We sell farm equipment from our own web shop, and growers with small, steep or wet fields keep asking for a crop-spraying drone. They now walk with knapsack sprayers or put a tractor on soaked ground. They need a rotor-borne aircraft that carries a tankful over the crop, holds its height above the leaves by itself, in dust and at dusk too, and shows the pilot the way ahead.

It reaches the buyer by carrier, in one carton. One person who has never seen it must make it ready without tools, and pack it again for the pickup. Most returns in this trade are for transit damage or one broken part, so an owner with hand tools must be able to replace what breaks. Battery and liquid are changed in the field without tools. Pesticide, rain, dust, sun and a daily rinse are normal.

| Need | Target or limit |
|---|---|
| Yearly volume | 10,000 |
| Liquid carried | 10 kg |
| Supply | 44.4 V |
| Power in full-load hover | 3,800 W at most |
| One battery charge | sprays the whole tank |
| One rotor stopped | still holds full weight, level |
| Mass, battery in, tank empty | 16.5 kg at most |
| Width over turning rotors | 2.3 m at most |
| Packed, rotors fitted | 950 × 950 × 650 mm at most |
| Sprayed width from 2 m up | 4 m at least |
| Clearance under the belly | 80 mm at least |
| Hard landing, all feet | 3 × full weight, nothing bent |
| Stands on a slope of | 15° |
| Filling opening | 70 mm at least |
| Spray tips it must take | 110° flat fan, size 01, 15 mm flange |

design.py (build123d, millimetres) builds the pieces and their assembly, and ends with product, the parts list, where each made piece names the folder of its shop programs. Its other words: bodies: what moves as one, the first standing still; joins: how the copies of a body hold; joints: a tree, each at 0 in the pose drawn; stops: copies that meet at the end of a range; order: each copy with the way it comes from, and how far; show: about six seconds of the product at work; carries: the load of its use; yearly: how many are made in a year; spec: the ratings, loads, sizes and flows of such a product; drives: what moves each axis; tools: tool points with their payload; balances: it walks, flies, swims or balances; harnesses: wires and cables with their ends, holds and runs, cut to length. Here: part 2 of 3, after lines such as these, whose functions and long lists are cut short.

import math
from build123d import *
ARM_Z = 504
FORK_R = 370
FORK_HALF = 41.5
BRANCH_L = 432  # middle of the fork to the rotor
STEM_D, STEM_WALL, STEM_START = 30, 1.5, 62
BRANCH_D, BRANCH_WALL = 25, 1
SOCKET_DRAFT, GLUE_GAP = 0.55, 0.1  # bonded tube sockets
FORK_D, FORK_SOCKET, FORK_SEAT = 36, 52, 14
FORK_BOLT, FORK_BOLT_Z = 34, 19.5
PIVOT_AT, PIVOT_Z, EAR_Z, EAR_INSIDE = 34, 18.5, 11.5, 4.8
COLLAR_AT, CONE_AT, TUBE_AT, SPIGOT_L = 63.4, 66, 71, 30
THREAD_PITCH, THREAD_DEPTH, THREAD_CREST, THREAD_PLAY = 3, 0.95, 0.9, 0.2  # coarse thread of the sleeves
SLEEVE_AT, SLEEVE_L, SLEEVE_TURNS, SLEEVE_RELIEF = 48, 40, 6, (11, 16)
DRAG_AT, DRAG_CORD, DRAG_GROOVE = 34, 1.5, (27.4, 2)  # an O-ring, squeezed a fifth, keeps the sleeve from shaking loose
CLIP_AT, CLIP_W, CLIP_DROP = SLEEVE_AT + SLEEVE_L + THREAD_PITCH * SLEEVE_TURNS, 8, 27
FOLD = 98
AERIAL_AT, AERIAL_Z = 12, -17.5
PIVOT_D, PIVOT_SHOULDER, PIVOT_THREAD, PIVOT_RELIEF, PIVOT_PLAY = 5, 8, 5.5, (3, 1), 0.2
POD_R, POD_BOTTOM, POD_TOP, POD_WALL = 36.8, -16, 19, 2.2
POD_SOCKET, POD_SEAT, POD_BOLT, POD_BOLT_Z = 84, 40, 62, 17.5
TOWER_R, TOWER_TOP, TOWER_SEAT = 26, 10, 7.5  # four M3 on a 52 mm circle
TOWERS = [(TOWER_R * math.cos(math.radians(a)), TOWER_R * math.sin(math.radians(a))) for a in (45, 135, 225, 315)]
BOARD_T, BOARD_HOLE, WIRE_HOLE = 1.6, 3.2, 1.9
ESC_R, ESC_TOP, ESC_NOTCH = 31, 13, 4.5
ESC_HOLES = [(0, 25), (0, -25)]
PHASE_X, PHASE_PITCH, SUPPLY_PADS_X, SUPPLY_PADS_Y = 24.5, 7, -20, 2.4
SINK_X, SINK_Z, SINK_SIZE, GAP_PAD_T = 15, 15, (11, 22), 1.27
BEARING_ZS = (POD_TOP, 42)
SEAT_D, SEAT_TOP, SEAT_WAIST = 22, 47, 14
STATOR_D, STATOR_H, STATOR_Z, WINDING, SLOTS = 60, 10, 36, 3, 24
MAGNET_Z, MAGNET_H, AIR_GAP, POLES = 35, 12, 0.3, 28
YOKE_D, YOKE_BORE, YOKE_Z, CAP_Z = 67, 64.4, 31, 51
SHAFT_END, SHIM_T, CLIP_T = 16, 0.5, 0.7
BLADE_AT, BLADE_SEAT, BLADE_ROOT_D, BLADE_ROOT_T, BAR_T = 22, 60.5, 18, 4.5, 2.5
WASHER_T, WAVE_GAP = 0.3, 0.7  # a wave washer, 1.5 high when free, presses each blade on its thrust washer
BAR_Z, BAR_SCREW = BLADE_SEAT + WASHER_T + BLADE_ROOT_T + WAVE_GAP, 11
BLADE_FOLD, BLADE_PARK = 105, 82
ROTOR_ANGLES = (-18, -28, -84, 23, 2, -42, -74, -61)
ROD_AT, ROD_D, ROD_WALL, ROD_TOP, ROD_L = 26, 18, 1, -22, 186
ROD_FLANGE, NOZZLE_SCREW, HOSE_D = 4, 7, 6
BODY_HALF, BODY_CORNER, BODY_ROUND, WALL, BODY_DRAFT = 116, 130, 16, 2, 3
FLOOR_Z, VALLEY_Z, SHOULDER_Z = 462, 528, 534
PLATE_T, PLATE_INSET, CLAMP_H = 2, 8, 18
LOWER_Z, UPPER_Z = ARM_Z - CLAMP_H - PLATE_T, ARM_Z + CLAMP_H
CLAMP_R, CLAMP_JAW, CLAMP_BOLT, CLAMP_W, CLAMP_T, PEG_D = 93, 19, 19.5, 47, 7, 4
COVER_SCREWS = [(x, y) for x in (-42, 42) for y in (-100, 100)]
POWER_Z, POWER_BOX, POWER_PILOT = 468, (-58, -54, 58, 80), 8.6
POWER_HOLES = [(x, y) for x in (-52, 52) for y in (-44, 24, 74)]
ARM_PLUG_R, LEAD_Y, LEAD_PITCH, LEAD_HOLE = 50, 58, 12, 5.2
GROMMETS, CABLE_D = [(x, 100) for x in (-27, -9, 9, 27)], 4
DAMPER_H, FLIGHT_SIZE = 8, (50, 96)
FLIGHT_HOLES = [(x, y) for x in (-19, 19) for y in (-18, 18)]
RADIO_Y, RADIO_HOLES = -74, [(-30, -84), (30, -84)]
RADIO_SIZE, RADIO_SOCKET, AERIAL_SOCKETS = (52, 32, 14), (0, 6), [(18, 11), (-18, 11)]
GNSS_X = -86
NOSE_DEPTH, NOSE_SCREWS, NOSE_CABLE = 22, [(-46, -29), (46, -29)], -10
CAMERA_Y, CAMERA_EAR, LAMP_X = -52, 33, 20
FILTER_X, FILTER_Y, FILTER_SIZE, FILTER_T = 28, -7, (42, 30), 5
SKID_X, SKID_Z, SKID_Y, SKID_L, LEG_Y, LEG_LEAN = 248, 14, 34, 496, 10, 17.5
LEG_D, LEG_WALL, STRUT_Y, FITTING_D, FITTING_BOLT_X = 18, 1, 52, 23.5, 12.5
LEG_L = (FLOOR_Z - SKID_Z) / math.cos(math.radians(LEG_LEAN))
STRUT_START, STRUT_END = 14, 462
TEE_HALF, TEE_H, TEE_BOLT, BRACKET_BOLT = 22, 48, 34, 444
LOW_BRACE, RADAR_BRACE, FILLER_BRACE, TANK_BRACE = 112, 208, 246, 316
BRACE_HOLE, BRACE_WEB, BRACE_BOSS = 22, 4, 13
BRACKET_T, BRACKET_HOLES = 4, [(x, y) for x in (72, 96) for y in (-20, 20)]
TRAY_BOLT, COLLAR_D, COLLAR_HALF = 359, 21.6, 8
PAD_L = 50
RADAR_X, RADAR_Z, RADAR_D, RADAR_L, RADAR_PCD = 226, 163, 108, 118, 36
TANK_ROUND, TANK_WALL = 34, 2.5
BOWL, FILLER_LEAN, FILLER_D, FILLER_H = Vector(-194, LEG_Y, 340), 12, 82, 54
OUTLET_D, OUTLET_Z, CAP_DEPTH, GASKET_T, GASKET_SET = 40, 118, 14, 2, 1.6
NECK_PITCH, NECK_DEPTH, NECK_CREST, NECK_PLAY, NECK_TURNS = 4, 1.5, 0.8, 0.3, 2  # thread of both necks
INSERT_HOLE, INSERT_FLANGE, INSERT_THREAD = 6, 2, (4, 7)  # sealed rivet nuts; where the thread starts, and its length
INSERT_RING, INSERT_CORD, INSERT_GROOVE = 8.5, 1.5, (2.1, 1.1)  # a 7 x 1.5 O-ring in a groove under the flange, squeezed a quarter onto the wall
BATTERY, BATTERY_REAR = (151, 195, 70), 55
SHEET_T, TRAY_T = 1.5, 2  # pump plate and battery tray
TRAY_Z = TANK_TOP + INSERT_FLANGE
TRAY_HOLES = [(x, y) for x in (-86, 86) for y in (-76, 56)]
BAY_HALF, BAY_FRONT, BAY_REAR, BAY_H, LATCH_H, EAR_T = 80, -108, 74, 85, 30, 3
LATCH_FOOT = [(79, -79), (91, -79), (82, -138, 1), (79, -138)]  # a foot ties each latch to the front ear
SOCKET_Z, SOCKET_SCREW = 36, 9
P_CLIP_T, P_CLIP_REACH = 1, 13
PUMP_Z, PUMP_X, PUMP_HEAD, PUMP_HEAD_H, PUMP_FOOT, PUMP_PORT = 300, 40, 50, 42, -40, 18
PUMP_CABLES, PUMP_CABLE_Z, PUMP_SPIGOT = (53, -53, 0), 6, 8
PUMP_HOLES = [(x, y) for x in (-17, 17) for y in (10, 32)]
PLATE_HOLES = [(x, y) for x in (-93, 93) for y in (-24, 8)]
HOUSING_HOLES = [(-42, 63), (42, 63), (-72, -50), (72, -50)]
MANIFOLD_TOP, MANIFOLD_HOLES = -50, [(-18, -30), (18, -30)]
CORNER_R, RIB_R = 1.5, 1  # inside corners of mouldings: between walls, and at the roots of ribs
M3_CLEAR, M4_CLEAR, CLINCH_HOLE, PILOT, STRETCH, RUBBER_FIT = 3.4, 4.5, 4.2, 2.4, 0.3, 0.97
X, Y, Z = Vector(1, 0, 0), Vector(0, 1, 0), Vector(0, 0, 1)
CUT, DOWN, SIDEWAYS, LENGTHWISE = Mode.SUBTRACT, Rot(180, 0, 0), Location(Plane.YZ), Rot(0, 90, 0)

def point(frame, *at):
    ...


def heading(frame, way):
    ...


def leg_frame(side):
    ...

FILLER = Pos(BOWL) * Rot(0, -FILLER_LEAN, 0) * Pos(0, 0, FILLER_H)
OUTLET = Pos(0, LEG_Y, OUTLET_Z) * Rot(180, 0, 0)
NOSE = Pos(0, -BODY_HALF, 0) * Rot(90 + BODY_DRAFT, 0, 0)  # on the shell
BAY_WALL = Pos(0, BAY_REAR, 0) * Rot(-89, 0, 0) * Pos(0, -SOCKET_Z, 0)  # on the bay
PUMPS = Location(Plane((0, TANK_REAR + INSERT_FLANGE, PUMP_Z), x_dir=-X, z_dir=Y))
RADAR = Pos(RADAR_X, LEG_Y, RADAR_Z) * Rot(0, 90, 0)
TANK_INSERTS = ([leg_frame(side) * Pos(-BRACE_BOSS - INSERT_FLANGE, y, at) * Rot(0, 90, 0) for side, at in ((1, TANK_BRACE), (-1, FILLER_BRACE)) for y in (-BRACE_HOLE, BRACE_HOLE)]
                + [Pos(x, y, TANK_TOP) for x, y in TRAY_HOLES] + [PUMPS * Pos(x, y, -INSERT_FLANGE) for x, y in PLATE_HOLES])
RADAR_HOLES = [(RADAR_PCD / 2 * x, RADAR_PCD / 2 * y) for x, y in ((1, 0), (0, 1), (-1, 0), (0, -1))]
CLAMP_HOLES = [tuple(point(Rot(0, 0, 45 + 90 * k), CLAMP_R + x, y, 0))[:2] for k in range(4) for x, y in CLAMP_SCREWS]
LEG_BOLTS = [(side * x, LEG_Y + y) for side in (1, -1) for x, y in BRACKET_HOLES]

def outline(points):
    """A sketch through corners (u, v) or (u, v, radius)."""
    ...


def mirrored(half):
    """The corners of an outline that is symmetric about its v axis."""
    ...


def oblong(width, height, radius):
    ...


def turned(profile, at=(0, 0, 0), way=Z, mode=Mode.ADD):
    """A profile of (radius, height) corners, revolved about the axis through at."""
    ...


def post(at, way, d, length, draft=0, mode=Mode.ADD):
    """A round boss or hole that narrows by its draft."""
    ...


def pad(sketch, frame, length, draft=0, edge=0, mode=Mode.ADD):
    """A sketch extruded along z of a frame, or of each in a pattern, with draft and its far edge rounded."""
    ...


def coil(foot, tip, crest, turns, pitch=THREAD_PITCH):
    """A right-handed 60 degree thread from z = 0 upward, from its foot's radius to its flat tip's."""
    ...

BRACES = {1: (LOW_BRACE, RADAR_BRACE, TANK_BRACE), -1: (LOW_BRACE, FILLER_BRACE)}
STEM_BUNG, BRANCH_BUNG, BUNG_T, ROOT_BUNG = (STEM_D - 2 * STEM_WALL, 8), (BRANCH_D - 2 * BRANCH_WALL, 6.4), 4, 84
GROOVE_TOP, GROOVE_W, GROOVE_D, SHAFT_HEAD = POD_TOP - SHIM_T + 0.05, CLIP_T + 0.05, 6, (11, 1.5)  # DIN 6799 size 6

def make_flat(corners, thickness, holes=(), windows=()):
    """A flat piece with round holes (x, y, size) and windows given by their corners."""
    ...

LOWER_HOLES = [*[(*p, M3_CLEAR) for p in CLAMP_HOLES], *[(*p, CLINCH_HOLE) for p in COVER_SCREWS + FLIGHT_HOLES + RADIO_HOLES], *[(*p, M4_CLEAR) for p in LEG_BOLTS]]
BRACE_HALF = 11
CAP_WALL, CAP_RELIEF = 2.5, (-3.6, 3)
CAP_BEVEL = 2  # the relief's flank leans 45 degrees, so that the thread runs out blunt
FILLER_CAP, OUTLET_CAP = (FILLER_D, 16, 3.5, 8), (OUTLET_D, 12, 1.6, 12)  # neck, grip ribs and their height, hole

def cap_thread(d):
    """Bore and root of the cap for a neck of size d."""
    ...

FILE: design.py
def cap_moulding(d, ribs, rib, hole):
    """The neck's rim is at z = 0."""
    top, (bore, root) = GASKET_SET + CAP_WALL, cap_thread(d)
    with BuildPart() as cap:
        turned([(0, -CAP_DEPTH), (root / 2 + WALL + 0.2, -CAP_DEPTH), (root / 2 + WALL - 0.2, top, 2), (0, top)])
        pad(oblong(2 * rib, 3, 1), [Rot(0, 0, 360 / ribs * k) * Pos(root / 2 + WALL, 0, -CAP_DEPTH) for k in range(ribs)], CAP_DEPTH + 1.5, 1)
        turned([(0, -CAP_DEPTH), (root / 2 + 0.2, -CAP_DEPTH), (bore / 2 + 0.14, 1.5 - CAP_DEPTH), (bore / 2, GASKET_SET), (0, GASKET_SET)], mode=CUT)
        post((0, 0, GASKET_SET), Z, hole + 0.15, CAP_WALL, SOCKET_DRAFT, CUT)
    return cap.part


def make_cap(d, *shape):
    """The thread is too deep to strip off a core, and is turned"""
    bore, root = cap_thread(d)
    with BuildPart() as cap:
        add(cap_moulding(d, *shape))
        near, far, r = CAP_RELIEF[0], sum(CAP_RELIEF), root / 2 + 0.1
        turned([(0, near - CAP_BEVEL), (r - CAP_BEVEL, near - CAP_BEVEL), (r, near), (r, far), (0, far)], mode=CUT)
        for groove in coil(bore / 2 - 0.3, root / 2, NECK_CREST, NECK_TURNS + 2, NECK_PITCH):
            add(Pos(0, 0, -CAP_DEPTH - NECK_PITCH) * groove, mode=CUT)
    return cap.part


def make_filler_cap():
    return make_cap(*FILLER_CAP)


def make_outlet_cap():
    return make_cap(*OUTLET_CAP)


def make_ring(d, bore, thickness):
    with BuildPart() as ring:
        with BuildSketch():
            Circle(d / 2)
            Circle(bore / 2, mode=CUT)
        extrude(amount=thickness)
    return ring.part


def gasket(neck):
    return neck + 2 * NECK_PLAY + STRETCH, neck - 9, GASKET_T


def make_filler_gasket():
    return make_ring(*gasket(FILLER_D))


def make_outlet_gasket():
    return make_ring(*gasket(OUTLET_D))


PUMP_PLATE_CORNERS = mirrored([(28, -90, 6), (28, -45, 4), (64, -45, 3), (64, -57, 5), (81, -57, 5), (81, -32, 3), (101, -32, 6), (101, 16, 6), (81, 16, 3), (81, 30, 8), (68, 30, 3), (68, 58, 11), (49, 58, 3), (49, 70, 5), (35, 70, 5), (35, 58, 3)])
PUMP_SCREWS = [(side * PUMP_X + x, PUMP_FOOT + y) for side in (1, -1) for x, y in PUMP_HOLES]
PUMP_PLATE_HOLES = [*[(*p, M4_CLEAR) for p in PLATE_HOLES], *[(*p, CLINCH_HOLE) for p in HOUSING_HOLES], *[(*p, M3_CLEAR) for p in PUMP_SCREWS],
                    *[(x, MANIFOLD_TOP + y, M3_CLEAR) for x, y in MANIFOLD_HOLES], *[(x, 28, 34) for x in (-PUMP_X, 0, PUMP_X)], (0, -20, 30)]


def make_pump_plate():
    return make_flat(PUMP_PLATE_CORNERS, SHEET_T, PUMP_PLATE_HOLES)


HOUSING_BOXES = [(162, 75, -7.5, 66), (136, 60, 28, 50)]  # width, length, middle, height
HOUSING_DRAFT, PORT_NOTCH_H, LEAD_NOTCH_H = 1.5, 34, PUMP_CABLE_Z + 3


def housing_form(inset):
    """A box over the pump heads, and a lower step over their motors."""
    with BuildPart() as form:
        for width, length, y, height in HOUSING_BOXES:
            pad(oblong(width - 2 * inset, length - 2 * inset, 11 - inset), Pos(0, y, 0), height - inset, HOUSING_DRAFT, 8 - inset)
        fillet([edge for edge in form.edges(Select.NEW) if edge.center().Z > 1], CORNER_R + inset)
    return form.part


def housing_notches():
    """One for the pumps' ports and three for leads; their edges lean over 3 degrees, where the mould shuts."""
    with BuildPart() as ports:
        pad(outline(mirrored([(66.6, -1), (64.5, PORT_NOTCH_H, 4)])), Pos(0, -38, 0) * Rot(90, 0, 0), 10)
    with BuildPart() as leads:
        pad(outline(mirrored([(3.6, -1), (3, LEAD_NOTCH_H, 2.5)])), [Pos(x, 60, 0) * Rot(90, 0, 0) for x in PUMP_CABLES], 8)
    return ports.part, leads.part


def make_pump_housing():
    with BuildPart() as housing:
        add(housing_form(0))
        for x, y in HOUSING_HOLES:
            pad(oblong(10, 16, 4), Pos(x, y - math.copysign(3, y), 0), EAR_T, 2)
            post((x, y, 0), Z, M3_CLEAR, EAR_T, mode=CUT)
        add(housing_form(WALL), mode=CUT)
        add(housing_notches(), mode=CUT)
    return housing.part


# Battery seat

BATTERY_FRONT = BATTERY_REAR - BATTERY[1]
BAY_MOUTH = Plane((0, BAY_FRONT, 0), z_dir=(0, 1, -0.05))
TRAY_SLOTS = [[(x - 27, y - 7, 6), (x + 27, y - 7, 6), (x + 27, y + 7, 6), (x - 27, y + 7, 6)] for x in (-35, 35) for y in range(-116, 53, 28)]
TAB_YS, TAB_R, TAB_ANGLE, TAB_END = (40, 66), 2, 90 - LEG_LEAN, 6.5  # four tabs tie the legs together
TAB_BEND = (TRAY_Z - TAB_R - point(leg_frame(1), -FITTING_BOLT_X - TRAY_T - TAB_R, 0, 0).Z) / math.cos(math.radians(LEG_LEAN))  # up the leg
TAB_X, TAB_L = point(leg_frame(1), -FITTING_BOLT_X - TRAY_T - TAB_R, 0, TAB_BEND).X, TAB_BEND - TRAY_BOLT + TAB_END
COLLARS = {side: [leg_frame(side) * Pos(0, y, TRAY_BOLT) for y in (-STRUT_Y, STRUT_Y)] for side in (1, -1)}


def tray_corners(reach):
    near, far = TAB_YS
    return mirrored([(76, BATTERY_FRONT, 8), (95, -100, 8), (95, LEG_Y - far, 8), (reach, LEG_Y - far), (reach, LEG_Y - near), (95, LEG_Y - near, 8), (95, LEG_Y + near, 8), (reach, LEG_Y + near), (reach, LEG_Y + far)])


def make_battery_tray():
    width, middle = TAB_YS[1] - TAB_YS[0], sum(TAB_YS) / 2
    with BuildPart() as tray:
        add(make_flat(tray_corners(TAB_X), TRAY_T, [(*p, M4_CLEAR) for p in TRAY_HOLES], TRAY_SLOTS))
        for side in (1, -1):
            bend = Axis((side * TAB_X, 0, -TAB_R), Y * side)
            with BuildSketch(Plane.YZ.offset(side * TAB_X)) as roots:
                with Locations((LEG_Y - middle, TRAY_T / 2), (LEG_Y + middle, TRAY_T / 2)):
                    Rectangle(width, TRAY_T)
            revolve(axis=bend, revolution_arc=TAB_ANGLE)
            extrude(roots.sketch.rotate(bend, TAB_ANGLE), TAB_L, dir=heading(leg_frame(side), -Z))
            for collar in COLLARS[side]:
                post(collar.position - Z * TRAY_Z, heading(collar, -X), CLINCH_HOLE, FITTING_BOLT_X + 2, mode=CUT)
    return tray.part


def bay_form(inset):
    with BuildPart() as form:
        pad(oblong(2 * (BAY_HALF - inset), 240 - 2 * inset, 8 - inset), Pos(0, BAY_REAR - 120, 0), BAY_H - inset, 1, 5 - inset)
    return form.part


def make_battery_bay():
    catch = BATTERY_FRONT - 0.1
    hook = [(BAY_HALF + 0.4, BAY_FRONT + 6), (BAY_HALF - 2.4, BAY_FRONT + 6), (BAY_HALF - 2.4, catch), (73, catch), (73, catch - 2.6), (81, catch - 18), (83.6, catch - 17), (76.2, catch - 2.8), (BAY_HALF + 0.4, catch - 2.8)]
    with BuildPart() as bay:
        add(bay_form(0))
        for x, y in TRAY_HOLES:
            pad(oblong(18, 14, 5), Pos(x - math.copysign(3, x), y, 0), EAR_T, 2)
            post((x, y, 0), Z, M4_CLEAR, EAR_T, mode=CUT)
        add(bay_form(WALL), mode=CUT)
        for side in (1, -1):  # ribs hold the battery down and guide it onto the blades
            pad(oblong(1.8, 150, 0.5), Pos(side * 50, -24, BAY_H - 1) * DOWN, BAY_H - 1.3 - BATTERY[2], 0.6)
            fillet(bay.edges(Select.NEW), RIB_R)
            for y in (-90, 35):
                loft([Pos(side * 76.65, y, BAY_H - 2.6) * oblong(1.7, 2.4, 0.3), Pos(side * 77.3, y, 40) * oblong(2.1, 1.5, 0.3)], ruled=True)
        split(bisect_by=BAY_MOUTH, keep=Keep.TOP)
        for side in (1, -1):  # a sprung latch on each side, with a lead-in
            pad(outline([(side * x, y) for x, y in hook]), Pos(), LATCH_H, 0.55)
            pad(outline([(side * x, *rest) for x, *rest in LATCH_FOOT]), Pos(), EAR_T, 2)
            post(point(BAY_WALL, side * SOCKET_SCREW, 0, 1), heading(BAY_WALL, -Z), M3_CLEAR, 4, mode=CUT)
        pad(oblong(28, 16, 6), Pos(0, LEAD_Y + 1, BAY_H - WALL), WALL, mode=CUT)
    return bay.part


# Bought parts

def make_screw(d, length, button=False):
    head, high, key = {(3, False): (5.5, 3, 2.5), (4, False): (7, 4, 3), (3, True): (5.7, 1.65, 2), (4, True): (7.6, 2.2, 2.5)}[d, button]
    crown = [(head / 2, high * 0.2), (head * 0.4, high * 0.65), (key * 0.65, high)] if button else [(head / 2, high * 0.9), (head * 0.45, high)]
    with BuildPart() as screw:
        turned([(0, -length), (d * 0.38, -length), (d / 2, d * 0.12 - length), (d / 2, 0), (head / 2, 0), *crown, (0, high)])
        with BuildSketch(Plane.XY.offset(high)):
            RegularPolygon(key / 2, 6, major_radius=False)
        extrude(amount=-0.55 * high, mode=CUT)
    return screw.part


def make_tapping_screw(length):
    with BuildPart() as screw:
        turned([(0, -length), (0.3, -length), (1.45, 2.3 - length), (1.45, 0), (2.75, 0), (2.75, 1.4), (1.8, 2.4), (0, 2.4)])
        with BuildSketch(Plane.XY.offset(2.4)):
            Rectangle(3, 0.7)
            Rectangle(0.7, 3)
        extrude(amount=-1.3, mode=CUT)
    return screw.part


def make_lock_nut(d):
    flats, high = {3: (5.5, 4), 4: (7, 5)}[d]
    with BuildPart() as nut:
        with BuildSketch():
            RegularPolygon(flats / 2, 6, major_radius=False)
        extrude(amount=0.8 * d)
        post((0, 0, 0.8 * d), Z, 0.95 * flats, high - 0.8 * d, 14)
        post((0, 0, 0), Z, d, high, mode=CUT)
    return nut.part


def make_standoff(d, flats, length, stud):
    with BuildPart() as standoff:
        with BuildSketch():
            RegularPolygon(flats / 2, 6, major_radius=False)
        extrude(amount=length)
        post((0, 0, 0), -Z, d, stud)
        post((0, 0, length), -Z, d, 9, mode=CUT)
    return standoff.part


def make_round(profile):
    with BuildPart() as part:
        turned(profile)
    return part.part


def make_press_nut():
    return make_round([(1.5, -0.9), (CLINCH_HOLE / 2, -0.9), (CLINCH_HOLE / 2, 0), (3.15, 0), (3.15, 1.5), (1.5, 1.5)])


def make_tank_insert():
    """As set: the shank has folded into a bulge behind the wall."""
    r, floor, back = INSERT_HOLE / 2, -sum(INSERT_THREAD), -TANK_WALL - 0.05
    inner, outer, depth = (INSERT_RING - INSERT_GROOVE[0]) / 2, (INSERT_RING + INSERT_GROOVE[0]) / 2, INSERT_GROOVE[1]
    groove = [(inner, 0), (inner, depth), (outer, depth), (outer, 0)]
    return make_round([(0, floor - 2), (r, floor - 2), (r, back - 1.2), (r + 1.3, back - 1), (r + 1.3, back), (r, back), (r, 0), *groove, (7, 0), (7, INSERT_FLANGE),
                       (2.3, INSERT_FLANGE), (2.3, -INSERT_THREAD[0]), (2, -INSERT_THREAD[0]), (2, floor), (0, floor)])


def make_insert_seal():
    with BuildPart() as ring:
        Torus(INSERT_RING / 2, INSERT_CORD / 2)
    return ring.part


def make_grommet(hole, bore):
    r = hole / 2 + 0.1
    return make_round([(bore / 2, -1.5), (r + 1, -1.5), (r + 1, 0), (r, 0), (r, WALL), (r + 0.6, WALL), (r, WALL + 1.5), (bore / 2, WALL + 1.5)])


def make_p_clip():
    eye = (P_CLIP_REACH, -5, HOSE_D / 2 + P_CLIP_T)
    with BuildPart() as clip:
        pad(outline([(-4.5, -4.8, 3), (P_CLIP_REACH, -4.8), (P_CLIP_REACH, 4.8), (-4.5, 4.8, 3)]), Pos(), P_CLIP_T)
        post(eye, Y, HOSE_D + 2 * P_CLIP_T + 0.2, 10)
        post(eye, Y, HOSE_D + 0.1, 10, mode=CUT)
        post((0, 0, 0), Z, M4_CLEAR, P_CLIP_T, mode=CUT)
    return clip.part


def make_wave_washer():
    """The room that its three waves take as fitted"""
    return make_ring(11, PIVOT_D + 0.3, WAVE_GAP)


def make_drag_ring():
    with BuildPart() as ring:
        Torus((BRANCH_D + DRAG_CORD) / 2, DRAG_CORD / 2)
    return ring.part


def make_damper():
    return make_round([(0, -4), (1.5, -4), (1.5, 0), (4, 0), (3.4, DAMPER_H / 2), (4, DAMPER_H), (1.5, DAMPER_H), (1.5, 2.8), (0, 2.8)])


def make_aerial():
    return make_round([(0, -5), (3, -5), (3, 0), (5, 0), (5, 12), (4, 16), (3.5, 100, 3), (0, 100)])


def make_vent_valve():
    return make_round([(0, -7), (3.6, -7), (4.9, -CAP_WALL), (4.3, -CAP_WALL), (4.3, 0), (8, 0), (7, 3), (0, 3.5)])


ELBOW_Z, ELBOW_L, ELBOW_SHANK, SEAL_T, SEAL_SET = 14, 24, 11, 1.5, 1.2


def make_strainer():
    with BuildPart() as strainer:
        turned([(0, -30), (13, -30), (15, GASKET_SET), (6, GASKET_SET), (6, -ELBOW_SHANK), (8.5, -ELBOW_SHANK), (8.5, -1.3), (14, -1.3), (12.2, -29.2), (0, -29.2)])
        pad(oblong(5, 1.6, 0.2), [Rot(0, 0, 20 * k) * Pos(13.5, 0, -27) for k in range(18)], 24, mode=CUT)
    return strainer.part


def make_outlet_elbow():
    flange = GASKET_SET + CAP_WALL + SEAL_SET
    with BuildPart() as elbow:
        turned([(0, -ELBOW_SHANK), (6, -ELBOW_SHANK), (6, flange), (9, flange), (9, 23, 4), (0, 23)])
        post((0, 0, ELBOW_Z), -Y, 16, ELBOW_L)
        post((0, 0, -ELBOW_SHANK), Z, 8, ELBOW_SHANK + ELBOW_Z + 4, mode=CUT)
        post((0, 0, ELBOW_Z), -Y, 7, ELBOW_L, mode=CUT)
    return elbow.part


def make_retaining_clip():
    with BuildPart() as clip:
        with BuildSketch():
            Circle(6)
            Circle(GROOVE_D / 2, mode=CUT)
            with Locations((4, 0)):
                Rectangle(8, 5.2, mode=CUT)
        extrude(amount=CLIP_T)
    return clip.part


def make_stator():
    with BuildPart() as stator:
        with BuildSketch():
            Circle(STATOR_D / 2)
            Circle(SEAT_D / 2, mode=CUT)
            with PolarLocations(STATOR_D / 2 - 5, SLOTS, 180 / SLOTS):
                Rectangle(12, 1, mode=CUT)
        extrude(amount=STATOR_H)
        with BuildSketch(Plane.XY.offset(-WINDING)):
            with PolarLocations(23.5, SLOTS):
                Rectangle(9, 4.4)
        extrude(amount=STATOR_H + 2 * WINDING)
    return stator.part


def make_magnet_ring():
    with BuildPart() as ring:
        with BuildSketch():
            Circle(YOKE_BORE / 2 - 0.03)
            Circle(STATOR_D / 2 + AIR_GAP, mode=CUT)
            with PolarLocations(STATOR_D / 2, POLES):
                Rectangle(2.4, 1, mode=CUT)
        extrude(amount=MAGNET_H)
    return ring.part


def make_block(width, length, height, radius):
    with BuildPart() as block:
        extrude(oblong(width, length, radius), height, dir=Z)
    return block.part


def make_radio():
    width, depth, height = RADIO_SIZE
    with BuildPart() as radio:
        pad(oblong(width, depth, 3), Pos(), height)
        pad(oblong(9, 4.4, 0.3), [Pos(*RADIO_SOCKET, height) * DOWN, Pos(0, -depth / 2, height / 2) * Rot(-90, 0, 0)], 3.2, mode=CUT)  # JST GH sockets
        for x, y in AERIAL_SOCKETS:
            post((x, y, height), Z, 2, 1.2)  # U.FL socket
        pad(oblong(68, 9, 4), Pos(0, RADIO_HOLES[0][1] - RADIO_Y, 0), 2)
        for x, y in RADIO_HOLES:
            post((x, y - RADIO_Y, 0), Z, M3_CLEAR, 2, mode=CUT)
    return radio.part


def make_camera():
    with BuildPart() as camera:
        pad(oblong(56, 20, 3), Pos(0, 0, 4), 15)
        pad(oblong(2 * CAMERA_EAR + 8, 8, 3.5), Pos(0, 0, 9), 2)
        turned([(0, 19), (7, 19), (7, 27), (5.5, 27), (5, 25.5), (0, 26.5)])
        for side in (1, -1):
            turned([(0, 19), (5, 19), (5, 23.5, 1.5), (0, 23.5)], (side * LAMP_X, 0, 0))
            post((side * CAMERA_EAR, 0, 9), Z, 3.2, 2, mode=CUT)
    return camera.part


def make_radome():
    r = RADAR_D / 2
    return make_round([(r - 3, 10), (r - 0.6, 10), (r, 10.6), (r - 1.5, RADAR_L, 12), (20, RADAR_L), (19, RADAR_L - 0.8), (0, RADAR_L - 0.8), (0, RADAR_L - 3), (r - 4, RADAR_L - 3, 9)])


def make_radar():
    r = RADAR_D / 2
    with BuildPart() as radar:
        turned([(0, 0), (r - 3, 0), (r, 3), (r, 9.4), (r - 0.6, 10), (20, 10), (20, 26), (0, 26)])  # the scan motor stands on the base
        for x, y in RADAR_HOLES:
            post((x, y, 0), Z, 3, 7, mode=CUT)
    return radar.part


def make_radar_scanner():
    with BuildPart() as scanner:
        post((0, 0, 26), Z, 38, 10)
        pad(oblong(12, 84, 2), Pos(0, 0, 36), 70)
    return scanner.part


def make_pump():
    """Diaphragm head with both ports down, eccentric case, and the motor's foot"""
    with BuildPart() as pump:
        pad(oblong(PUMP_HEAD, PUMP_HEAD, 4), Pos(), PUMP_HEAD_H, 0, 2)
        post((0, 0, PUMP_HEAD_H), Z, 34, 18)
        for side, spigot in ((1, 0), (-1, PUMP_SPIGOT)):  # inlet, outlet
            post((side * PUMP_PORT, 0, 0), -Z, 12, PUMP_FOOT - MANIFOLD_TOP + spigot)
            post((side * PUMP_PORT, 0, 0), -Z, 5, PUMP_FOOT - MANIFOLD_TOP + spigot, mode=CUT)
            for x, z in PUMP_HOLES:
                post((x, side * PUMP_HEAD / 2, z), Y * -side, 3, 8, mode=CUT)
    return pump.part


def make_pump_rotor():
    return make_round([(0, 60), (4, 60), (4, 61), (16, 61), (16, 82), (14, 84), (0, 84)])


DELIVERY_PORTS, METER_Y, METER_Z = [(-12, 10), (-26, 10)], -66, PUMP_HEAD / 2


def make_manifold():
    """Flow meter on the suction side; a sealed push-in socket, a pressure sensor and a tee for each pump."""
    with BuildPart() as manifold:
        pad(oblong(60, 44, 4), Pos(0, -22, 0), 40, 0, 3)
        post((0, METER_Y, 6), Z, 36, 38)
        pad(oblong(24, 20, 2), Pos(0, -48, 10), 28)
        post((0, METER_Y, 6), -Z, 15, 10)
        for side in (1, -1):
            post((0, METER_Y - 4, METER_Z), X * side, 13, 22)
            post((side * 12, -22, 40), Z, 16, 8, 5)
            for y, z in DELIVERY_PORTS:
                post((0, y, z), X * side, 11, 38)
            post((side * (PUMP_X - PUMP_PORT), 0, METER_Z), -Y, 12.2, PUMP_SPIGOT + 0.5, mode=CUT)
        for x, y in MANIFOLD_HOLES:
            post((x, y, 0), Z, 3, 8, mode=CUT)
    return manifold.part


VALVE_Z, NOZZLE_SEAT = 16, 36


def make_nozzle_body():
    """Its own z points down from the rod's end; the anti-drip valve stands out along x."""
    with BuildPart() as nozzle:
        turned([(0, -22), (2, -22), (2.6, -18), (2.2, -18), (2.2, -14), (ROD_D / 2 - ROD_WALL - 0.05, -14), (ROD_D / 2 - ROD_WALL - 0.05, 0), (9, 0), (9, 4), (6.5, 6), (6.5, 28), (9, 29), (9, NOZZLE_SEAT + 4), (0, NOZZLE_SEAT + 4)])
        turned([(0, 0), (6, 0), (6, 6), (11, 9), (11, 20), (0, 20)], (0, 0, VALVE_Z), X)
        post((0, 0, -22), Z, 3, 70, mode=CUT)
        post((-2.3, 0, -NOZZLE_SCREW), -X, 3, 6, mode=CUT)
    return nozzle.part


def make_valve_cap():
    with BuildPart() as cap:
        turned([(11, 10), (13.5, 10), (13.5, 24, 3), (6, 24), (6, 30), (7, 30), (7, 40, 2), (0, 40), (0, 20), (11, 20)])
        with BuildSketch(Plane.XY.offset(10)):
            with PolarLocations(13.5, 8):
                Circle(1.5)
        extrude(amount=10)
    return cap.part


def make_nozzle_cap():
    with BuildPart() as cap:
        turned([(0, -5), (12, -5), (12, 9, 3), (0, 9)])
        pad(oblong(4, 38, 1.5), Pos(0, 0, -4), 11)
        turned([(0, -5), (9, -5), (9, 4), (7.6, 4), (7.6, 6), (5.1, 6), (5.1, 9), (0, 9)], mode=CUT)
    return cap.part


def make_fan_tip():
    with BuildPart() as tip:  # standard 15 mm flange
        turned([(2, 4), (7.5, 4), (7.5, 6), (5, 6), (5, 14, 2), (0.4, 14), (0.4, 11), (2, 10)])
        pad(outline([(0, 11.8), (1.2, 14.1), (-1.2, 14.1)]), Pos(-6, 0, 0) * SIDEWAYS, 12, mode=CUT)
    return tip.part


def make_battery():
    width, length, height = BATTERY
    with BuildPart() as battery:
        pad(oblong(width, height, 5), Pos(0, 0, height / 2) * Rot(90, 0, 0), length, 0, 1)
        pad(oblong(2.5, 16, 0.3), [Pos(side * LEAD_PITCH, 0, SOCKET_Z) * Rot(90, 0, 0) for side in (1, -1)], 11, mode=CUT)
        pad(oblong(96, 26, 8), Pos(0, 12 - length, 30) * Rot(90, 0, 0), 12, mode=CUT)  # finger grip
    return battery.part


def make_battery_socket():
    with BuildPart() as socket:
        pad(oblong(44, 26, 3), Pos(), 16)
        for side in (1, -1):
            post((side * SOCKET_SCREW, 0, 0), Z, 3, 8, mode=CUT)
    return socket.part


# Where each copy sits, in the order of assembly

PLACES, BODIES, ORDER, JOINS, JOINTS, STOPS, DRIVES = {}, {"airframe": []}, [], [], [], [], []
LEG_BOLT = Rot(0, -90, 0) * Pos(0, 0, FITTING_BOLT_X)


def listed(vector):
    return [round(v, 4) + 0.0 for v in vector]


def fit(steps, piece, at, come=Z, travel=30, body="airframe", **joins):
    """One step: a copy at each place, brought in along its own axis come, and joined (glue=..., press=...)."""
    places, names = at if isinstance(at, list) else [at], []
    for place in places:
        PLACES.setdefault(piece, []).append(place)
        names.append(f"{piece}-{len(PLACES[piece])}")
    BODIES.setdefault(body, []).extend(names)
    JOINS.extend([name, other, how] for name in names for how, other in joins.items())
    steps.append({"put": list(names), "from": listed(heading(places[0], come)), "travel": travel} if steps else {"put": list(names)})
    return names if isinstance(at, list) else names[0]


def fit_with_last(steps, piece, at, body, **joins):
    """The other part of a bought unit, which comes in the same step."""
    name = fit([], piece, at, body=body, **joins)
    steps[-1]["put"].append(name)
    return name


def bring(steps, name, own_steps, way=Z, travel=60):
    """A sub-assembly, built aside and then put in."""
    ORDER.append({"group": name, "steps": own_steps})
    steps.append({"put": ["@" + name], "from": listed(way), "travel": travel} if steps else {"put": ["@" + name]})


def screwed(steps, frame, pitch, **words):
    """The last step goes along a coarse thread."""
    steps[-1].update(lead=pitch, at=listed(frame.position), **words)


def joint(name, kind, on, moves, frame, axis=Z, **words):
    JOINTS.append({"name": name, "type": kind, "on": on, "moves": moves, "at": listed(frame.position), "axis": listed(heading(frame, axis)), **words})


def build_leg(side):
    steps, leg = [], leg_frame(side)
    struts_at = [leg * Pos(0, y, 0) for y in (-STRUT_Y, STRUT_Y)]
    skid_at = leg * Rot(0, 0, 90 - 90 * side) * Pos(0, SKID_Y - LEG_Y - SKID_L / 2, 0) * Rot(-90, 0, 0)
    skid = fit(steps, "Skid", skid_at)
    tees = [fit(steps, "Skid tee", at, Y * way, 280, glue=skid) for at, way in zip(struts_at, (-1, 1))]
    struts = [fit(steps, "Left strut" if side > 0 else "Right strut", at * Pos(0, 0, STRUT_START), Z, 45, glue=tee) for at, tee in zip(struts_at, tees)]
    for at in BRACES[side]:
        JOINS.append([fit(steps, "Leg brace", leg * Pos(0, 0, at), Z, STRUT_END + 20 - at, glue=struts[0]), struts[1], "glue"])
    for at, strut in zip(COLLARS[side], struts):
        fit(steps, "Strut collar", at, Z, STRUT_END + 20 - TRAY_BOLT, glue=strut)
    JOINS.append([fit(steps, "Leg bracket", leg * Pos(0, 0, LEG_L), Z, 50, glue=struts[0]), struts[1], "glue"])
    bolts = [at * Pos(0, 0, z) * LEG_BOLT for at in struts_at for z in (0, TEE_BOLT, *BRACES[side], BRACKET_BOLT)]
    fit(steps, "Screw M3x30", bolts, Z, 35)
    fit(steps, "Lock nut M3", [at * Pos(0, 0, -2 * FITTING_BOLT_X) * DOWN for at in bolts], Z, 10)
    for at in (skid_at * Pos(0, 0, PAD_L - 5) * DOWN, skid_at * Pos(0, 0, SKID_L - PAD_L + 5)):
        fit(steps, "Skid pad", at, Z, 55, press=skid)
    if side > 0:
        unit = []
        case = fit(unit, "Radar", RADAR)
        scanner = fit_with_last(unit, "Radar scanner", RADAR, "scanner")
        fit_with_last(unit, "Radome", RADAR, "airframe")
        fit(unit, "Radar bracket", RADAR, -Z)
        fit(unit, "Screw M3x8", [RADAR * Pos(x, y, -EAR_T) * DOWN for x, y in RADAR_HOLES], Z, 50)
        bring(steps, "radar", unit, heading(leg, X))
        fit(steps, "Screw M4x20", [leg * Pos(-BRACE_BOSS, y, z) * Rot(0, -90, 0) for y in (-BRACE_HOLE, BRACE_HOLE) for z in (LOW_BRACE, RADAR_BRACE)])
        joint("radar scan", "hinge", "airframe", "scanner", RADAR * Pos(0, 0, 26))
        DRIVES.append({"joint": "radar scan", "by": [case, scanner], "rated": 0.03, "peak": 0.08, "speed": 5400})
    return steps


def build_tank():
    steps, outlet = [], []
    tank = fit(steps, "Tank", Pos())
    for at in TANK_INSERTS:
        fit(steps, "Tank insert", at, Z, 16, stake=tank)
        fit_with_last(steps, "Insert seal", at * Pos(0, 0, INSERT_GROOVE[1] / 2), "airframe")
    cap = fit(outlet, "Outlet cap", OUTLET)
    fit(outlet, "Outlet gasket", OUTLET * Pos(0, 0, GASKET_SET - GASKET_T), -Z, 25, press=cap)
    fit(outlet, "Sealing washer", OUTLET * Pos(0, 0, GASKET_SET + CAP_WALL), Z, 10)
    fit(outlet, "Outlet elbow", OUTLET)
    fit(outlet, "Strainer", OUTLET, -Z, 25)
    bring(steps, "outlet cap", outlet, -Z, 33)
    screwed(steps, OUTLET, NECK_PITCH)
    return steps


def build_pump_unit():
    steps, face = [], PUMPS * Pos(0, 0, SHEET_T)
    plate = fit(steps, "Pump plate", PUMPS)
    fit(steps, "Press nut", [PUMPS * Pos(x, y, 0) * DOWN for x, y in HOUSING_HOLES], Z, 10, press=plate)
    for side, name in ((1, "front pump"), (-1, "rear pump")):
        at = face * Pos(side * PUMP_X, PUMP_FOOT, PUMP_HEAD / 2) * Rot(-90, 0, 0) * Rot(0, 0, 90 - 90 * side)
        parts = [fit(steps, "Pump", at, Y * -side), fit_with_last(steps, "Pump rotor", at, name + " rotor")]
        joint(name, "hinge", "airframe", name + " rotor", at * Pos(0, 0, 60))
        DRIVES.append({"joint": name, "by": parts, "rated": 0.06, "peak": 0.12, "speed": 18000})
    fit(steps, "Manifold", face * Pos(0, MANIFOLD_TOP, 0), -Y, 50)
    fit(steps, "Screw M3x8", [PUMPS * Pos(x, y, 0) * DOWN for x, y in PUMP_SCREWS + [(x, MANIFOLD_TOP + y) for x, y in MANIFOLD_HOLES]])
    fit(steps, "Pump housing", face, Z, 70)
    fit(steps, "Screw M3x6", [face * Pos(x, y, EAR_T) for x, y in HOUSING_HOLES], Z, 75)
    return steps


BODY = Pos(0, 0, ARM_Z)
BAY = Pos(0, 0, TRAY_Z + TRAY_T)
P_CLIPS = [BAY * Pos(x, y, EAR_T) * Rot(0, 0, 0 if x > 0 else 180) for x, y in TRAY_HOLES]
SOCKET = BAY * BAY_WALL * Pos(0, 0, -WALL) * DOWN


def build_shell():
    nose, at, steps = [], BODY * NOSE, []
    moulding = fit(nose, "Nose", at)
    fit(nose, "Air filter", [at * Pos(side * FILTER_X, FILTER_Y, NOSE_DEPTH - WALL - FILTER_T) for side in (1, -1)], -Z, glue=moulding)
    fit(nose, "Camera", at * Pos(0, CAMERA_Y, 0), -Z)
    fit(nose, "Tapping screw", [at * Pos(side * CAMERA_EAR, CAMERA_Y, 9) * DOWN for side in (1, -1)])
    shell = fit(steps, "Lower shell", BODY)
    bring(steps, "nose", nose, heading(at, Z))
    fit(steps, "Screw M3x10", [at * Pos(x, y, WALL) for x, y in NOSE_SCREWS], Z, 40)
    fit(steps, "Lock nut M3", [at * Pos(x, y, -WALL) * DOWN for x, y in NOSE_SCREWS], Z, 12)
    fit(steps, "Cable grommet", [Pos(x, y, FLOOR_Z) for x, y in GROMMETS], -Z, 12, press=shell)
    fit(steps, "Lead grommet", Pos(0, LEAD_Y, FLOOR_Z), -Z, 12, press=shell)
    return steps


def build_battery_bay():
    steps = []
    fit(steps, "Battery bay", BAY)
    fit(steps, "Battery socket", SOCKET, -Y, 60)
    for side in (1, -1):
        fit_with_last(steps, "Blade contact", SOCKET * Pos(side * LEAD_PITCH, 0, 16), "airframe")
    fit(steps, "Screw M3x8", [BAY * BAY_WALL * Pos(side * SOCKET_SCREW, 0, 0) for side in (1, -1)])
    return steps


def fork_frame(arm):
    return Rot(0, 0, 45 + 90 * arm) * Pos(FORK_R, 0, ARM_Z)


def branch_side(k):
    return 1 if k % 2 else -1


def branch_frame(k):
    """Rotors count anticlockwise from +x, two to an arm."""
    return fork_frame(k // 2) * Rot(0, 0, branch_side(k) * FORK_HALF)


def pod_frame(k):
    return branch_frame(k) * Pos(BRANCH_L, 0, 0)


def rod_frame(k):
    return pod_frame(k) * Pos(-ROD_AT, 0, ROD_TOP) * DOWN


SPRAYING, TAIL, AERIAL_ARMS = (0, 3, 4, 7), (1, 2), (0, 2)


def build_motor(k):
    steps, bell, pod, branch, rotor = [], [], pod_frame(k), f"branch {k + 1}", f"bell {k + 1}"
    spun = Pos(pod.position) * Rot(0, 0, ROTOR_ANGLES[k])
    cap = fit(bell, "Rotor cap", spun, body=rotor)
    shaft = fit(bell, "Motor shaft", spun, Z, 55, rotor, press=cap)
    base = fit(steps, "Motor base", pod, body=branch)
    lower, upper = (pod * Pos(0, 0, z) for z in BEARING_ZS)
    fit(steps, "Bearing outer ring", lower, -Z, 20, branch, press=base)
    fit_with_last(steps, "Bearing inner ring", lower, rotor, press=shaft)  # stands on a hollow anvil while the shaft goes in
    fit(bell, "Bearing inner ring", upper, -Z, 40, rotor, press=shaft)  # pushed up to the cap's hub, with the shaft's head on the anvil
    fit_with_last(bell, "Bearing outer ring", upper, branch, glue=base)
    yoke = fit(bell, "Rotor yoke", spun, -Z, 40, rotor, glue=cap)
    magnets = fit(bell, "Magnet ring", spun * Pos(0, 0, MAGNET_Z), -Z, 40, rotor, glue=yoke)
    stator = fit(steps, "Stator", pod * Pos(0, 0, STATOR_Z), Z, 20, branch, glue=base)
    bring(steps, rotor, bell, Z, 45)
    fit(steps, "Shim", spun * Pos(0, 0, POD_TOP - SHIM_T), -Z, 15, rotor)
    fit(steps, "Retaining clip", pod * Pos(0, 0, POD_TOP - SHIM_T - CLIP_T), -X, 14, rotor, snap=shaft)
    fit(steps, "Gap pad", pod * Pos(SINK_X, 0, SINK_Z - GAP_PAD_T), -Z, 15, branch, glue=base)
    fit(steps, "Motor controller", pod * Pos(0, 0, ESC_TOP - BOARD_T), -Z, 15, branch)
    fit(steps, "Screw M3x8", [pod * Pos(x, y, ESC_TOP - BOARD_T) * DOWN for x, y in ESC_HOLES], Z, 20, branch)
    joint(f"rotor {k + 1}", "hinge", branch, rotor, pod * Pos(0, 0, STATOR_Z), Z * -branch_side(k))
    DRIVES.append({"joint": f"rotor {k + 1}", "by": [stator, magnets], "rated": 0.95, "peak": 1.3, "speed": 30000})
    return steps

def fit_propeller(steps, k):
    rotor, spun = f"bell {k + 1}", Pos(pod_frame(k).position) * Rot(0, 0, ROTOR_ANGLES[k])
    pivots = [spun * Rot(0, 0, turn) * Pos(BLADE_AT, 0, BLADE_SEAT) for turn in (0, 180)]
    names = [f"blade {k + 1}{letter}" for letter in "ab"]
    fit(steps, "Blade washer", pivots, Z, 15, rotor)
    blades = [fit(steps, "Blade CW" if k % 2 else "Blade CCW", at * Pos(0, 0, WASHER_T), Z, 25, name) for at, name in zip(pivots, names)]
    washers = fit(steps, "Wave washer", [at * Pos(0, 0, WASHER_T + BLADE_ROOT_T) for at in pivots], Z, 15, rotor)
    for at, name, blade, washer in zip(pivots, names, blades, washers):
        joint(name + " fold", "hinge", rotor, name, at * Pos(0, 0, WASHER_T + BLADE_ROOT_T / 2), range=[-BLADE_FOLD, BLADE_FOLD], holds_by=[washer, blade])
    fit(steps, "Blade clamp", spun * Pos(0, 0, BAR_Z), Z, 15, rotor)
    fit(steps, "Screw M3x8", [spun * Pos(0, y, BAR_Z + BAR_T) for y in (-BAR_SCREW, BAR_SCREW)], Z, 15, rotor)
    fit(steps, "Pivot screw", [at * Pos(0, 0, PIVOT_SHOULDER) for at in pivots], Z, 20, rotor)


def fit_nozzle(steps, k):
    body, rod = f"branch {k + 1}", rod_frame(k)
    end = rod * Pos(0, 0, ROD_L)
    fit(steps, "Nozzle rod", rod, Z, 35, body, glue=f"Rod mount-{SPRAYING.index(k) + 1}")
    fit(steps, "Nozzle body", end, Z, 30, body)
    fit_with_last(steps, "Valve cap", end * Pos(0, 0, VALVE_Z) * LENGTHWISE, body)
    fit_with_last(steps, "Fan tip", end * Pos(0, 0, NOZZLE_SEAT), body)
    fit_with_last(steps, "Nozzle cap", end * Pos(0, 0, NOZZLE_SEAT), body)
    fit(steps, "Screw M3x6", end * Pos(-ROD_D / 2, 0, -NOZZLE_SCREW) * Rot(0, -90, 0), Z, 10, body)


def parked(k, further=0):
    """A rotor turned across its branch, with both blades folded inward along it."""
    across = 45 + 90 * (k // 2) + branch_side(k) * FORK_HALF + 90
    return {f"rotor {k + 1}": -branch_side(k) * (across - ROTOR_ANGLES[k]) % 360 + further, f"blade {k + 1}a fold": BLADE_PARK, f"blade {k + 1}b fold": -BLADE_PARK}


def build_branch(k):
    steps, arm, pod, body = [], branch_frame(k), pod_frame(k), f"branch {k + 1}"
    lock = f"lock {k + 1}"
    joint(f"fold {k + 1}", "hinge", "airframe", body, arm * Pos(PIVOT_AT, 0, 0), Z * branch_side(k), range=[0, FOLD], after={lock: 360 * SLEEVE_TURNS, **parked(k), **parked((k + branch_side(k)) % 8)})
    joint(lock, "screw", body, f"sleeve {k + 1}", arm * Pos(SLEEVE_AT, 0, 0), X, pitch=THREAD_PITCH, range=[0, 360 * SLEEVE_TURNS], comes_out=True)  # its thread is the fork's, and it stays on the branch
    tube = fit(steps, "Branch", arm * Pos(TUBE_AT, 0, 0) * LENGTHWISE, body=body)
    nut, sleeve = [], f"sleeve {k + 1}"
    fit(nut, "Lock sleeve", arm * Pos(SLEEVE_AT, 0, 0) * LENGTHWISE, body=sleeve)
    fit(nut, "Drag ring", arm * Pos(SLEEVE_AT + DRAG_AT, 0, 0) * LENGTHWISE, Z, 10, sleeve)
    bring(steps, sleeve, nut, heading(arm, -X), 30)  # with silicone grease, from the end that has no cross hole to nick the ring
    hinge = fit(steps, "Hinge end", arm * Pos(PIVOT_AT, 0, 0), -X, 60, body, glue=tube)
    STOPS.extend({"joint": f"fold {k + 1}", "at": at, "between": [hinge, f"Fork-{k // 2 + 1}"]} for at in (0, FOLD))
    fit(steps, "Hose clip", arm * Pos(CLIP_AT, 0, 0) * Rot(0 if k in SPRAYING else -60, 0, 0) * LENGTHWISE, Z, 300, body, glue=tube)
    fit(steps, "Branch bung", pod * Pos(-POD_SEAT - BUNG_T, 0, 0) * LENGTHWISE, Z, 10, body, press=tube)
    cup = fit(steps, "Pod", pod, X, 55, body, glue=tube)
    fit(steps, "Screw M3x40", pod * Pos(-POD_BOLT, 0, POD_BOLT_Z), Z, 45, body)
    fit(steps, "Lock nut M3", pod * Pos(-POD_BOLT, 0, -POD_BOLT_Z) * DOWN, Z, 12, body)
    fit(steps, "Green lens" if k in TAIL else "Red lens", pod, Z, 20, body, glue=cup)
    return steps


def fit_rotor(steps, k):
    pod, body = pod_frame(k), f"branch {k + 1}"
    bring(steps, f"motor {k + 1}", build_motor(k), Z, 35)
    fit(steps, "Screw M3x10", [pod * Pos(x, y, TOWER_SEAT) * DOWN for x, y in TOWERS if x > 0 or k not in SPRAYING], Z, 40, body)
    if k in SPRAYING:
        fit(steps, "Rod mount", pod * Pos(-ROD_AT, 0, POD_BOTTOM) * DOWN, Z, 20, body)
        fit(steps, "Screw M3x40", [pod * Pos(x, y, POD_BOTTOM - ROD_FLANGE) * DOWN for x, y in TOWERS if x < 0], Z, 70, body)
        fit_nozzle(steps, k)
    fit_propeller(steps, k)


def build_arm(arm):
    steps, at = [], fork_frame(arm)
    stem = fit(steps, "Stem", at * Pos(STEM_START - FORK_R, 0, 0) * LENGTHWISE)
    fit(steps, "Stem boot", at * Pos(BODY_CORNER - FORK_R, 0, 0) * LENGTHWISE, -Z, 90, press=stem)
    fit(steps, "Stem bung", at * Pos(-FORK_SEAT - BUNG_T, 0, 0) * LENGTHWISE, Z, 10, press=stem)
    fit(steps, "Stem bung", at * Pos(ROOT_BUNG - FORK_R, 0, 0) * LENGTHWISE, -Z, 30, press=stem)
    fork = fit(steps, "Fork", at, X, 50, glue=stem)
    fit(steps, "Screw M3x45", at * Pos(-FORK_BOLT, 0, FORK_BOLT_Z), Z, 50)
    fit(steps, "Lock nut M3", at * Pos(-FORK_BOLT, 0, -FORK_BOLT_Z) * DOWN, Z, 12)
    if arm in AERIAL_ARMS:
        fit(steps, "Aerial", at * Pos(AERIAL_AT, 0, AERIAL_Z) * DOWN, Z, 15, glue=fork)
    for k in (2 * arm, 2 * arm + 1):
        bring(steps, f"branch {k + 1}", build_branch(k), heading(branch_frame(k), X), 45)
        screwed(steps, branch_frame(k), THREAD_PITCH, path=[listed(heading(branch_frame(k), X) * move) for move in (18, 27)])  # only the sleeve turns
        for turn in (Rot(), DOWN):
            fit(steps, "Fold screw", branch_frame(k) * Pos(PIVOT_AT, 0, 0) * turn * Pos(0, 0, PIVOT_Z), Z, 20, f"branch {k + 1}")
    for k in (2 * arm, 2 * arm + 1):
        fit_rotor(steps, k)
    return steps


FLIGHT_Z = LOWER_Z + PLATE_T + DAMPER_H
RADIO = Pos(0, RADIO_Y, LOWER_Z + PLATE_T)
GNSS = Pos(GNSS_X, 0, UPPER_Z + PLATE_T)


def build_aircraft():
    steps, deck, top = [], LOWER_Z + PLATE_T, UPPER_Z + PLATE_T
    bring(steps, "tank", build_tank())
    seat = []
    tray = fit(seat, "Battery tray", Pos(0, 0, TRAY_Z))
    for collars in COLLARS.values():
        fit(seat, "Press nut", [at * LEG_BOLT * Pos(0, 0, TRAY_T) for at in collars], Z, 6, press=tray)
    bring(steps, "tray", seat)
    for side, name, at in ((1, "left leg", TANK_BRACE), (-1, "right leg", FILLER_BRACE)):
        bring(steps, name, build_leg(side), X * side, 160)
        fit(steps, "Screw M4x25", [leg_frame(side) * Pos(BRACE_WEB / 2, y, at) * Rot(0, 90, 0) for y in (-BRACE_HOLE, BRACE_HOLE)])
        fit(steps, "Screw M3x30", [at * LENGTHWISE * Pos(0, 0, FITTING_BOLT_X) for at in COLLARS[side]], Z, 35)
    bring(steps, "shell", build_shell())
    fit(steps, "Leg standoff", [Pos(x, y, FLOOR_Z + WALL) for x, y in LEG_BOLTS], Z, 60)
    fit(steps, "Lock nut M4", [Pos(x, y, FLOOR_Z - BRACKET_T) * DOWN for x, y in LEG_BOLTS], Z, 50)
    bring(steps, "battery bay", build_battery_bay(), Y, 300)
    fit(steps, "P-clip", P_CLIPS, Z, 12)
    fit(steps, "Screw M4x16", [at * Pos(0, 0, P_CLIP_T) for at in P_CLIPS], Z, 20)
    bring(steps, "pump unit", build_pump_unit(), Y)
    fit(steps, "Screw M4x12", [PUMPS * Pos(x, y, SHEET_T) for x, y in PLATE_HOLES])
    fit(steps, "Power board", Pos(0, 0, POWER_Z), Z, 60)
    fit(steps, "Tapping screw", [Pos(x, y, POWER_Z + BOARD_T) for x, y in POWER_HOLES], Z, 60)
    frame = []
    plate = fit(frame, "Lower plate", Pos(0, 0, LOWER_Z))
    fit(frame, "Press nut", [Pos(x, y, LOWER_Z) * DOWN for x, y, d in LOWER_HOLES if d == CLINCH_HOLE], Z, 10, press=plate)
    fit(frame, "Damper", [Pos(x, y, deck) for x, y in FLIGHT_HOLES])
    fit(frame, "Frame standoff", [Pos(x, y, deck) for x, y in COVER_SCREWS])
    clamps = [Rot(0, 0, 45 + 90 * arm) * Pos(CLAMP_R, 0, ARM_Z) for arm in range(4)]
    fit(frame, "Clamp saddle", [at * Pos(0, 0, -CLAMP_H) for at in clamps])
    fit(frame, "Screw M3x8", [Pos(x, y, LOWER_Z) * DOWN for x, y in CLAMP_HOLES])
    bring(steps, "lower frame", frame)
    fit(steps, "Screw M4x8", [Pos(x, y, deck) for x, y in LEG_BOLTS], Z, 50)
    fit(steps, "Flight controller", Pos(0, 0, FLIGHT_Z), Z, 50)
    fit(steps, "Screw M3x6", [Pos(x, y, FLIGHT_Z + BOARD_T) for x, y in FLIGHT_HOLES], Z, 50)
    fit(steps, "Radio", RADIO, Z, 50)
    fit(steps, "Screw M3x6", [Pos(x, y, deck + 2) for x, y in RADIO_HOLES], Z, 50)
    for arm in range(4):
        bring(steps, f"arm {arm + 1}", build_arm(arm))
        fit(steps, "Clamp cap", clamps[arm] * DOWN * Pos(0, 0, -CLAMP_H), -Z, 40)
    upper = fit(steps, "Upper plate", Pos(0, 0, UPPER_Z))
    fit(steps, "Screw M3x30", [Pos(x, y, top) for x, y in CLAMP_HOLES], Z, 50)
    fit(steps, "Satellite receiver", GNSS, glue=upper)
    fit(steps, "Top cover", BODY, Z, 40)
    fit(steps, "Screw M3x12", [Pos(x, y, VALLEY_Z) for x, y in COVER_SCREWS])
    lid = []
    cap = fit(lid, "Filler cap", FILLER, body="cap")
    fit(lid, "Filler gasket", FILLER * Pos(0, 0, GASKET_SET - GASKET_T), -Z, 25, "cap", press=cap)
    fit(lid, "Vent valve", FILLER * Pos(0, 0, GASKET_SET + CAP_WALL), Z, 15, "cap", press=cap)
    bring(steps, "filler cap", lid, heading(FILLER, Z), 18)
    screwed(steps, FILLER, NECK_PITCH)
    joint("filler", "screw", "airframe", "cap", FILLER, pitch=NECK_PITCH, range=[0, 1350], comes_out=True)
    fit(steps, "Battery", BAY * Pos(0, BATTERY_REAR, 0), -Y, 230, snap="Battery bay-1")
    ORDER.extend(steps)


build_aircraft()


# Wiring and hoses
# VBAT  44.4 V, 86 A in hover and 145 A at peak: battery, blade socket, AWG6 leads, power board. Pulling the battery cuts everything.
#       Each arm takes 21.5 A through an XT60 plug to its two motor controllers, which drive the motors' three phases without sensors
#       and stop when the flight controller's command ends. Each pump takes 0.6 A behind a 2 A fuse, with its command on the third wire.
# +12V  1 A from the power board's first converter: radar, with CAN in the same cable.
# +5V   1.8 A from the second: flight controller, and through it radio with camera and aerials, satellite receiver, flow and pressure sensors.

def spot(frame, *at):
    return listed(point(frame, *at))


def end(on, by, frame, at, out, row=None, **words):
    return {"on": on, "by": by, "at": spot(frame, *at), "out": listed(heading(frame, out)), **({"row": listed(heading(frame, row))} if row else {}), **words}


def on_board(board, ref, **words):
    return {"board": board, "ref": ref, **words}


def hold(frame, at, along, **words):
    return {"at": spot(frame, *at), "along": listed(heading(frame, along)), **words}


def loom(name, after, first, last, via, wires, holds=None, **words):
    """Wires (net, size and colour, amps) from pin to like pin."""
    return {"name": name, "after": after, "ends": {"a": first, "b": last}, "holds": holds or {}, "runs": [{"via": ["a", *via, "b"], **words}],
            "wires": [[net, f"a.{pin}", f"b.{pin}", *rest] for pin, (net, *rest) in enumerate(wires, 1)]}


def line(name, after, first, last, via, kind, d, holds=None, **words):
    """One hose or jacketed cable."""
    return {"name": name, "after": after, "ends": {"a": first, "b": last}, "holds": holds or {}, "runs": [["a", *via, "b"]], "cables": [{"kind": kind, "d": d, "from": "a", "to": "b", **words}]}


def cores(size, *rows):
    return [(net, f"{size} {colour}", amps) for net, colour, amps in rows]


HERE, POWER, FLIGHT = Pos(), "Power board-1", "Flight controller-1"
PUMP_FACE = PUMPS * Pos(0, 0, SHEET_T)
MANIFOLD = PUMP_FACE * Pos(0, MANIFOLD_TOP, 0)
MOTOR_AMPS, SIGNAL, MARKED = 10.7, 0.01, "a marker sleeve names its socket"


def arm_harness(arm):
    """Runs inside the tubes, past the cross bolts, and divides in the fork; it bends between the hinge's ears, on the fold axis"""
    fork, fitted = fork_frame(arm), f"@arm {arm + 1}"
    ends = {"power": on_board(POWER, f"J{arm + 1}", after=fitted), "command": on_board(FLIGHT, f"J{arm + 1}", after=fitted, keyed=MARKED)}
    holds = {"root": hold(fork, (ROOT_BUNG + BUNG_T / 2 - FORK_R, 0, 0), X, by=f"Stem bung-{2 * arm + 2}"), "fork": hold(fork, (-FORK_SEAT - BUNG_T / 2, 0, 0), X, by=f"Stem bung-{2 * arm + 1}")}
    runs, wires = [["power", 45, "root"], ["command", 65, "root"], {"via": ["root", 274, spot(fork, -FORK_BOLT, 6, 0), "fork"], "cover": "braid"}], []
    for n, k in enumerate((2 * arm, 2 * arm + 1)):
        pod, motor = pod_frame(k), f"motor{k + 1}"
        ends[motor] = on_board(f"Motor controller-{k + 1}", "J1", out=[0, 0, -1])
        way = [spot(branch_frame(k), PIVOT_AT, 0, 0), spot(branch_frame(k), CLIP_AT, 0, 0), spot(pod, -POD_BOLT, 5, 0)]
        holds[f"pod{k + 1}"] = hold(pod, (-POD_SEAT - BUNG_T / 2, 0, 0), X, by=f"Branch bung-{k + 1}")
        runs += [{"via": ["fork", 410, *way, f"pod{k + 1}"], "cover": "braid"}, [f"pod{k + 1}", 88, spot(pod, -14, 8, -10), spot(pod, 2, 5, -9), spot(pod, 0, -8, -8), spot(pod, -15, -4, -4), motor]]
        wires += [["VBAT", "power.2", f"{motor}.1", "AWG16 silicone red", MOTOR_AMPS], ["GND", "power.1", f"{motor}.2", "AWG16 silicone black", MOTOR_AMPS],
                  [f"MOTOR{k + 1}>PWM", f"command.{2 * n + 1}", f"{motor}.3", "AWG26 silicone white", SIGNAL], ["GND", f"command.{2 * n + 2}", f"{motor}.4", "AWG26 silicone black", SIGNAL]]
    return {"name": f"Arm {arm + 1}", "after": f"@branch {2 * arm + 2}", "ends": ends, "holds": holds, "runs": runs, "wires": wires}


def phase_leads(k):
    stator = end(f"Stator-{k + 1}", "lead", pod_frame(k), (PHASE_X, 0, STATOR_Z - WINDING), -Z, Y, pitch=PHASE_PITCH)
    wires = cores("AWG18 silicone", ("PHASE_A", "yellow", MOTOR_AMPS), ("PHASE_B", "blue", MOTOR_AMPS), ("PHASE_C", "orange", MOTOR_AMPS))
    return loom(f"Motor {k + 1}", f"Motor controller-{k + 1}", stator, on_board(f"Motor controller-{k + 1}", "J2", out=[0, 0, 1]), [20], wires)


def aerial_lead(n):
    fork, (x, y) = fork_frame(AERIAL_ARMS[n]), AERIAL_SOCKETS[n]
    aerial = end(f"Aerial-{n + 1}", "lead", fork, (AERIAL_AT, 0, AERIAL_Z + 5), Z)
    socket = end("Radio-1", "U.FL", RADIO, (x, y, RADIO_SIZE[2] + 1.2), Z, exit=[math.copysign(0.6, x), 0.8, 0], after=f"@arm {AERIAL_ARMS[n] + 1}")
    beside = -sum(STEM_BUNG) / 4
    root = hold(fork, (ROOT_BUNG + BUNG_T / 2 - FORK_R, beside, 0), X, by="glue", on=f"Stem bung-{2 * AERIAL_ARMS[n] + 2}")
    stem = [307, spot(fork, 2, 0, -6), spot(fork, -FORK_SEAT - BUNG_T / 2, 0, beside), spot(fork, -FORK_BOLT, -4, -8), spot(fork, -FORK_R / 2, -8, -3)]
    body = [134 if x > 0 else 60, spot(fork, STEM_START - FORK_R, -8, 0), *([[41, 14, 505], [38, -40, 504]] if x > 0 else [])]
    return line(f"Aerial {n + 1}", f"Aerial-{n + 1}", aerial, socket, [*stem, "root", *body], "coax", 1.1, {"root": root})


def grommet(n):
    return hold(HERE, (*GROMMETS[n], FLOOR_Z + WALL / 2), Z, by=f"Cable grommet-{n + 1}")


def pump_cable(n):
    pump = end(f"Pump-{n + 1}", "lead", PUMP_FACE, (PUMP_CABLES[n], PUMP_FOOT + PUMP_HEAD_H, PUMP_CABLE_Z), Y)
    wires = [[f"PUMP{n + 1}_V", "1", "1", "red", 0.6], ["GND", "2", "2", "black", 0.6], [f"PUMP{n + 1}", "3", "3", "white", SIGNAL]]
    return line(f"Pump {n + 1}", POWER, pump, on_board(POWER, f"J{n + 6}", fitted_in_place=True, keyed=MARKED), [182, spot(PUMP_FACE, PUMP_CABLES[n], 64, PUMP_CABLE_Z), "grommet", 68],
                "3x0.25 cable", CABLE_D, {"grommet": grommet(3 * n)}, cores=wires)


def radar_cable():
    leg = leg_frame(1)
    holds = {name: hold(leg, (0, STRUT_Y + (LEG_D + CABLE_D) / 2, at), Z, tie="Left strut-2") for name, at in (("low", 255), ("high", 408))}
    past = [spot(leg, 0, STRUT_Y + (FITTING_D + CABLE_D) / 2 + 0.3, at) for at in (TANK_BRACE - BRACE_HALF, TRAY_BOLT + COLLAR_HALF)]
    wires = [["+12V", "1", "1", "red", 1], ["GND", "2", "2", "black", 1], ["CANH", "3", "3", "white", SIGNAL], ["CANL", "4", "4", "blue", SIGNAL]]
    return line("Radar", POWER, end("Radar-1", "lead", RADAR, (0, 0, 0), -Z), on_board(POWER, "J8", fitted_in_place=True), [168, spot(leg, -20, 25, 168), spot(leg, -14, 66, 205), "low", 160, *past, "high", 150, [70, 97, 425], "grommet", 68],
                "4x0.14 twisted-pair cable", CABLE_D, {**holds, "grommet": grommet(2)}, cores=wires)


def sensor_cable():
    rows = [("+5V", "red", 0.05), ("FLOW", "yellow", SIGNAL), ("PRESSURE1", "white", SIGNAL), ("PRESSURE2", "blue", SIGNAL), ("GND", "black", 0.05)]
    return line("Spray sensors", FLIGHT, end("Manifold-1", "lead", MANIFOLD, (0, 0, PUMP_CABLE_Z), Y), on_board(FLIGHT, "J8", fitted_in_place=True, keyed=MARKED), [230, [0, 145, 362], "grommet", 108],
                "5x0.14 cable", CABLE_D, {"grommet": grommet(1)}, cores=[[net, str(pin), str(pin), colour, amps] for pin, (net, colour, amps) in enumerate(rows, 1)])
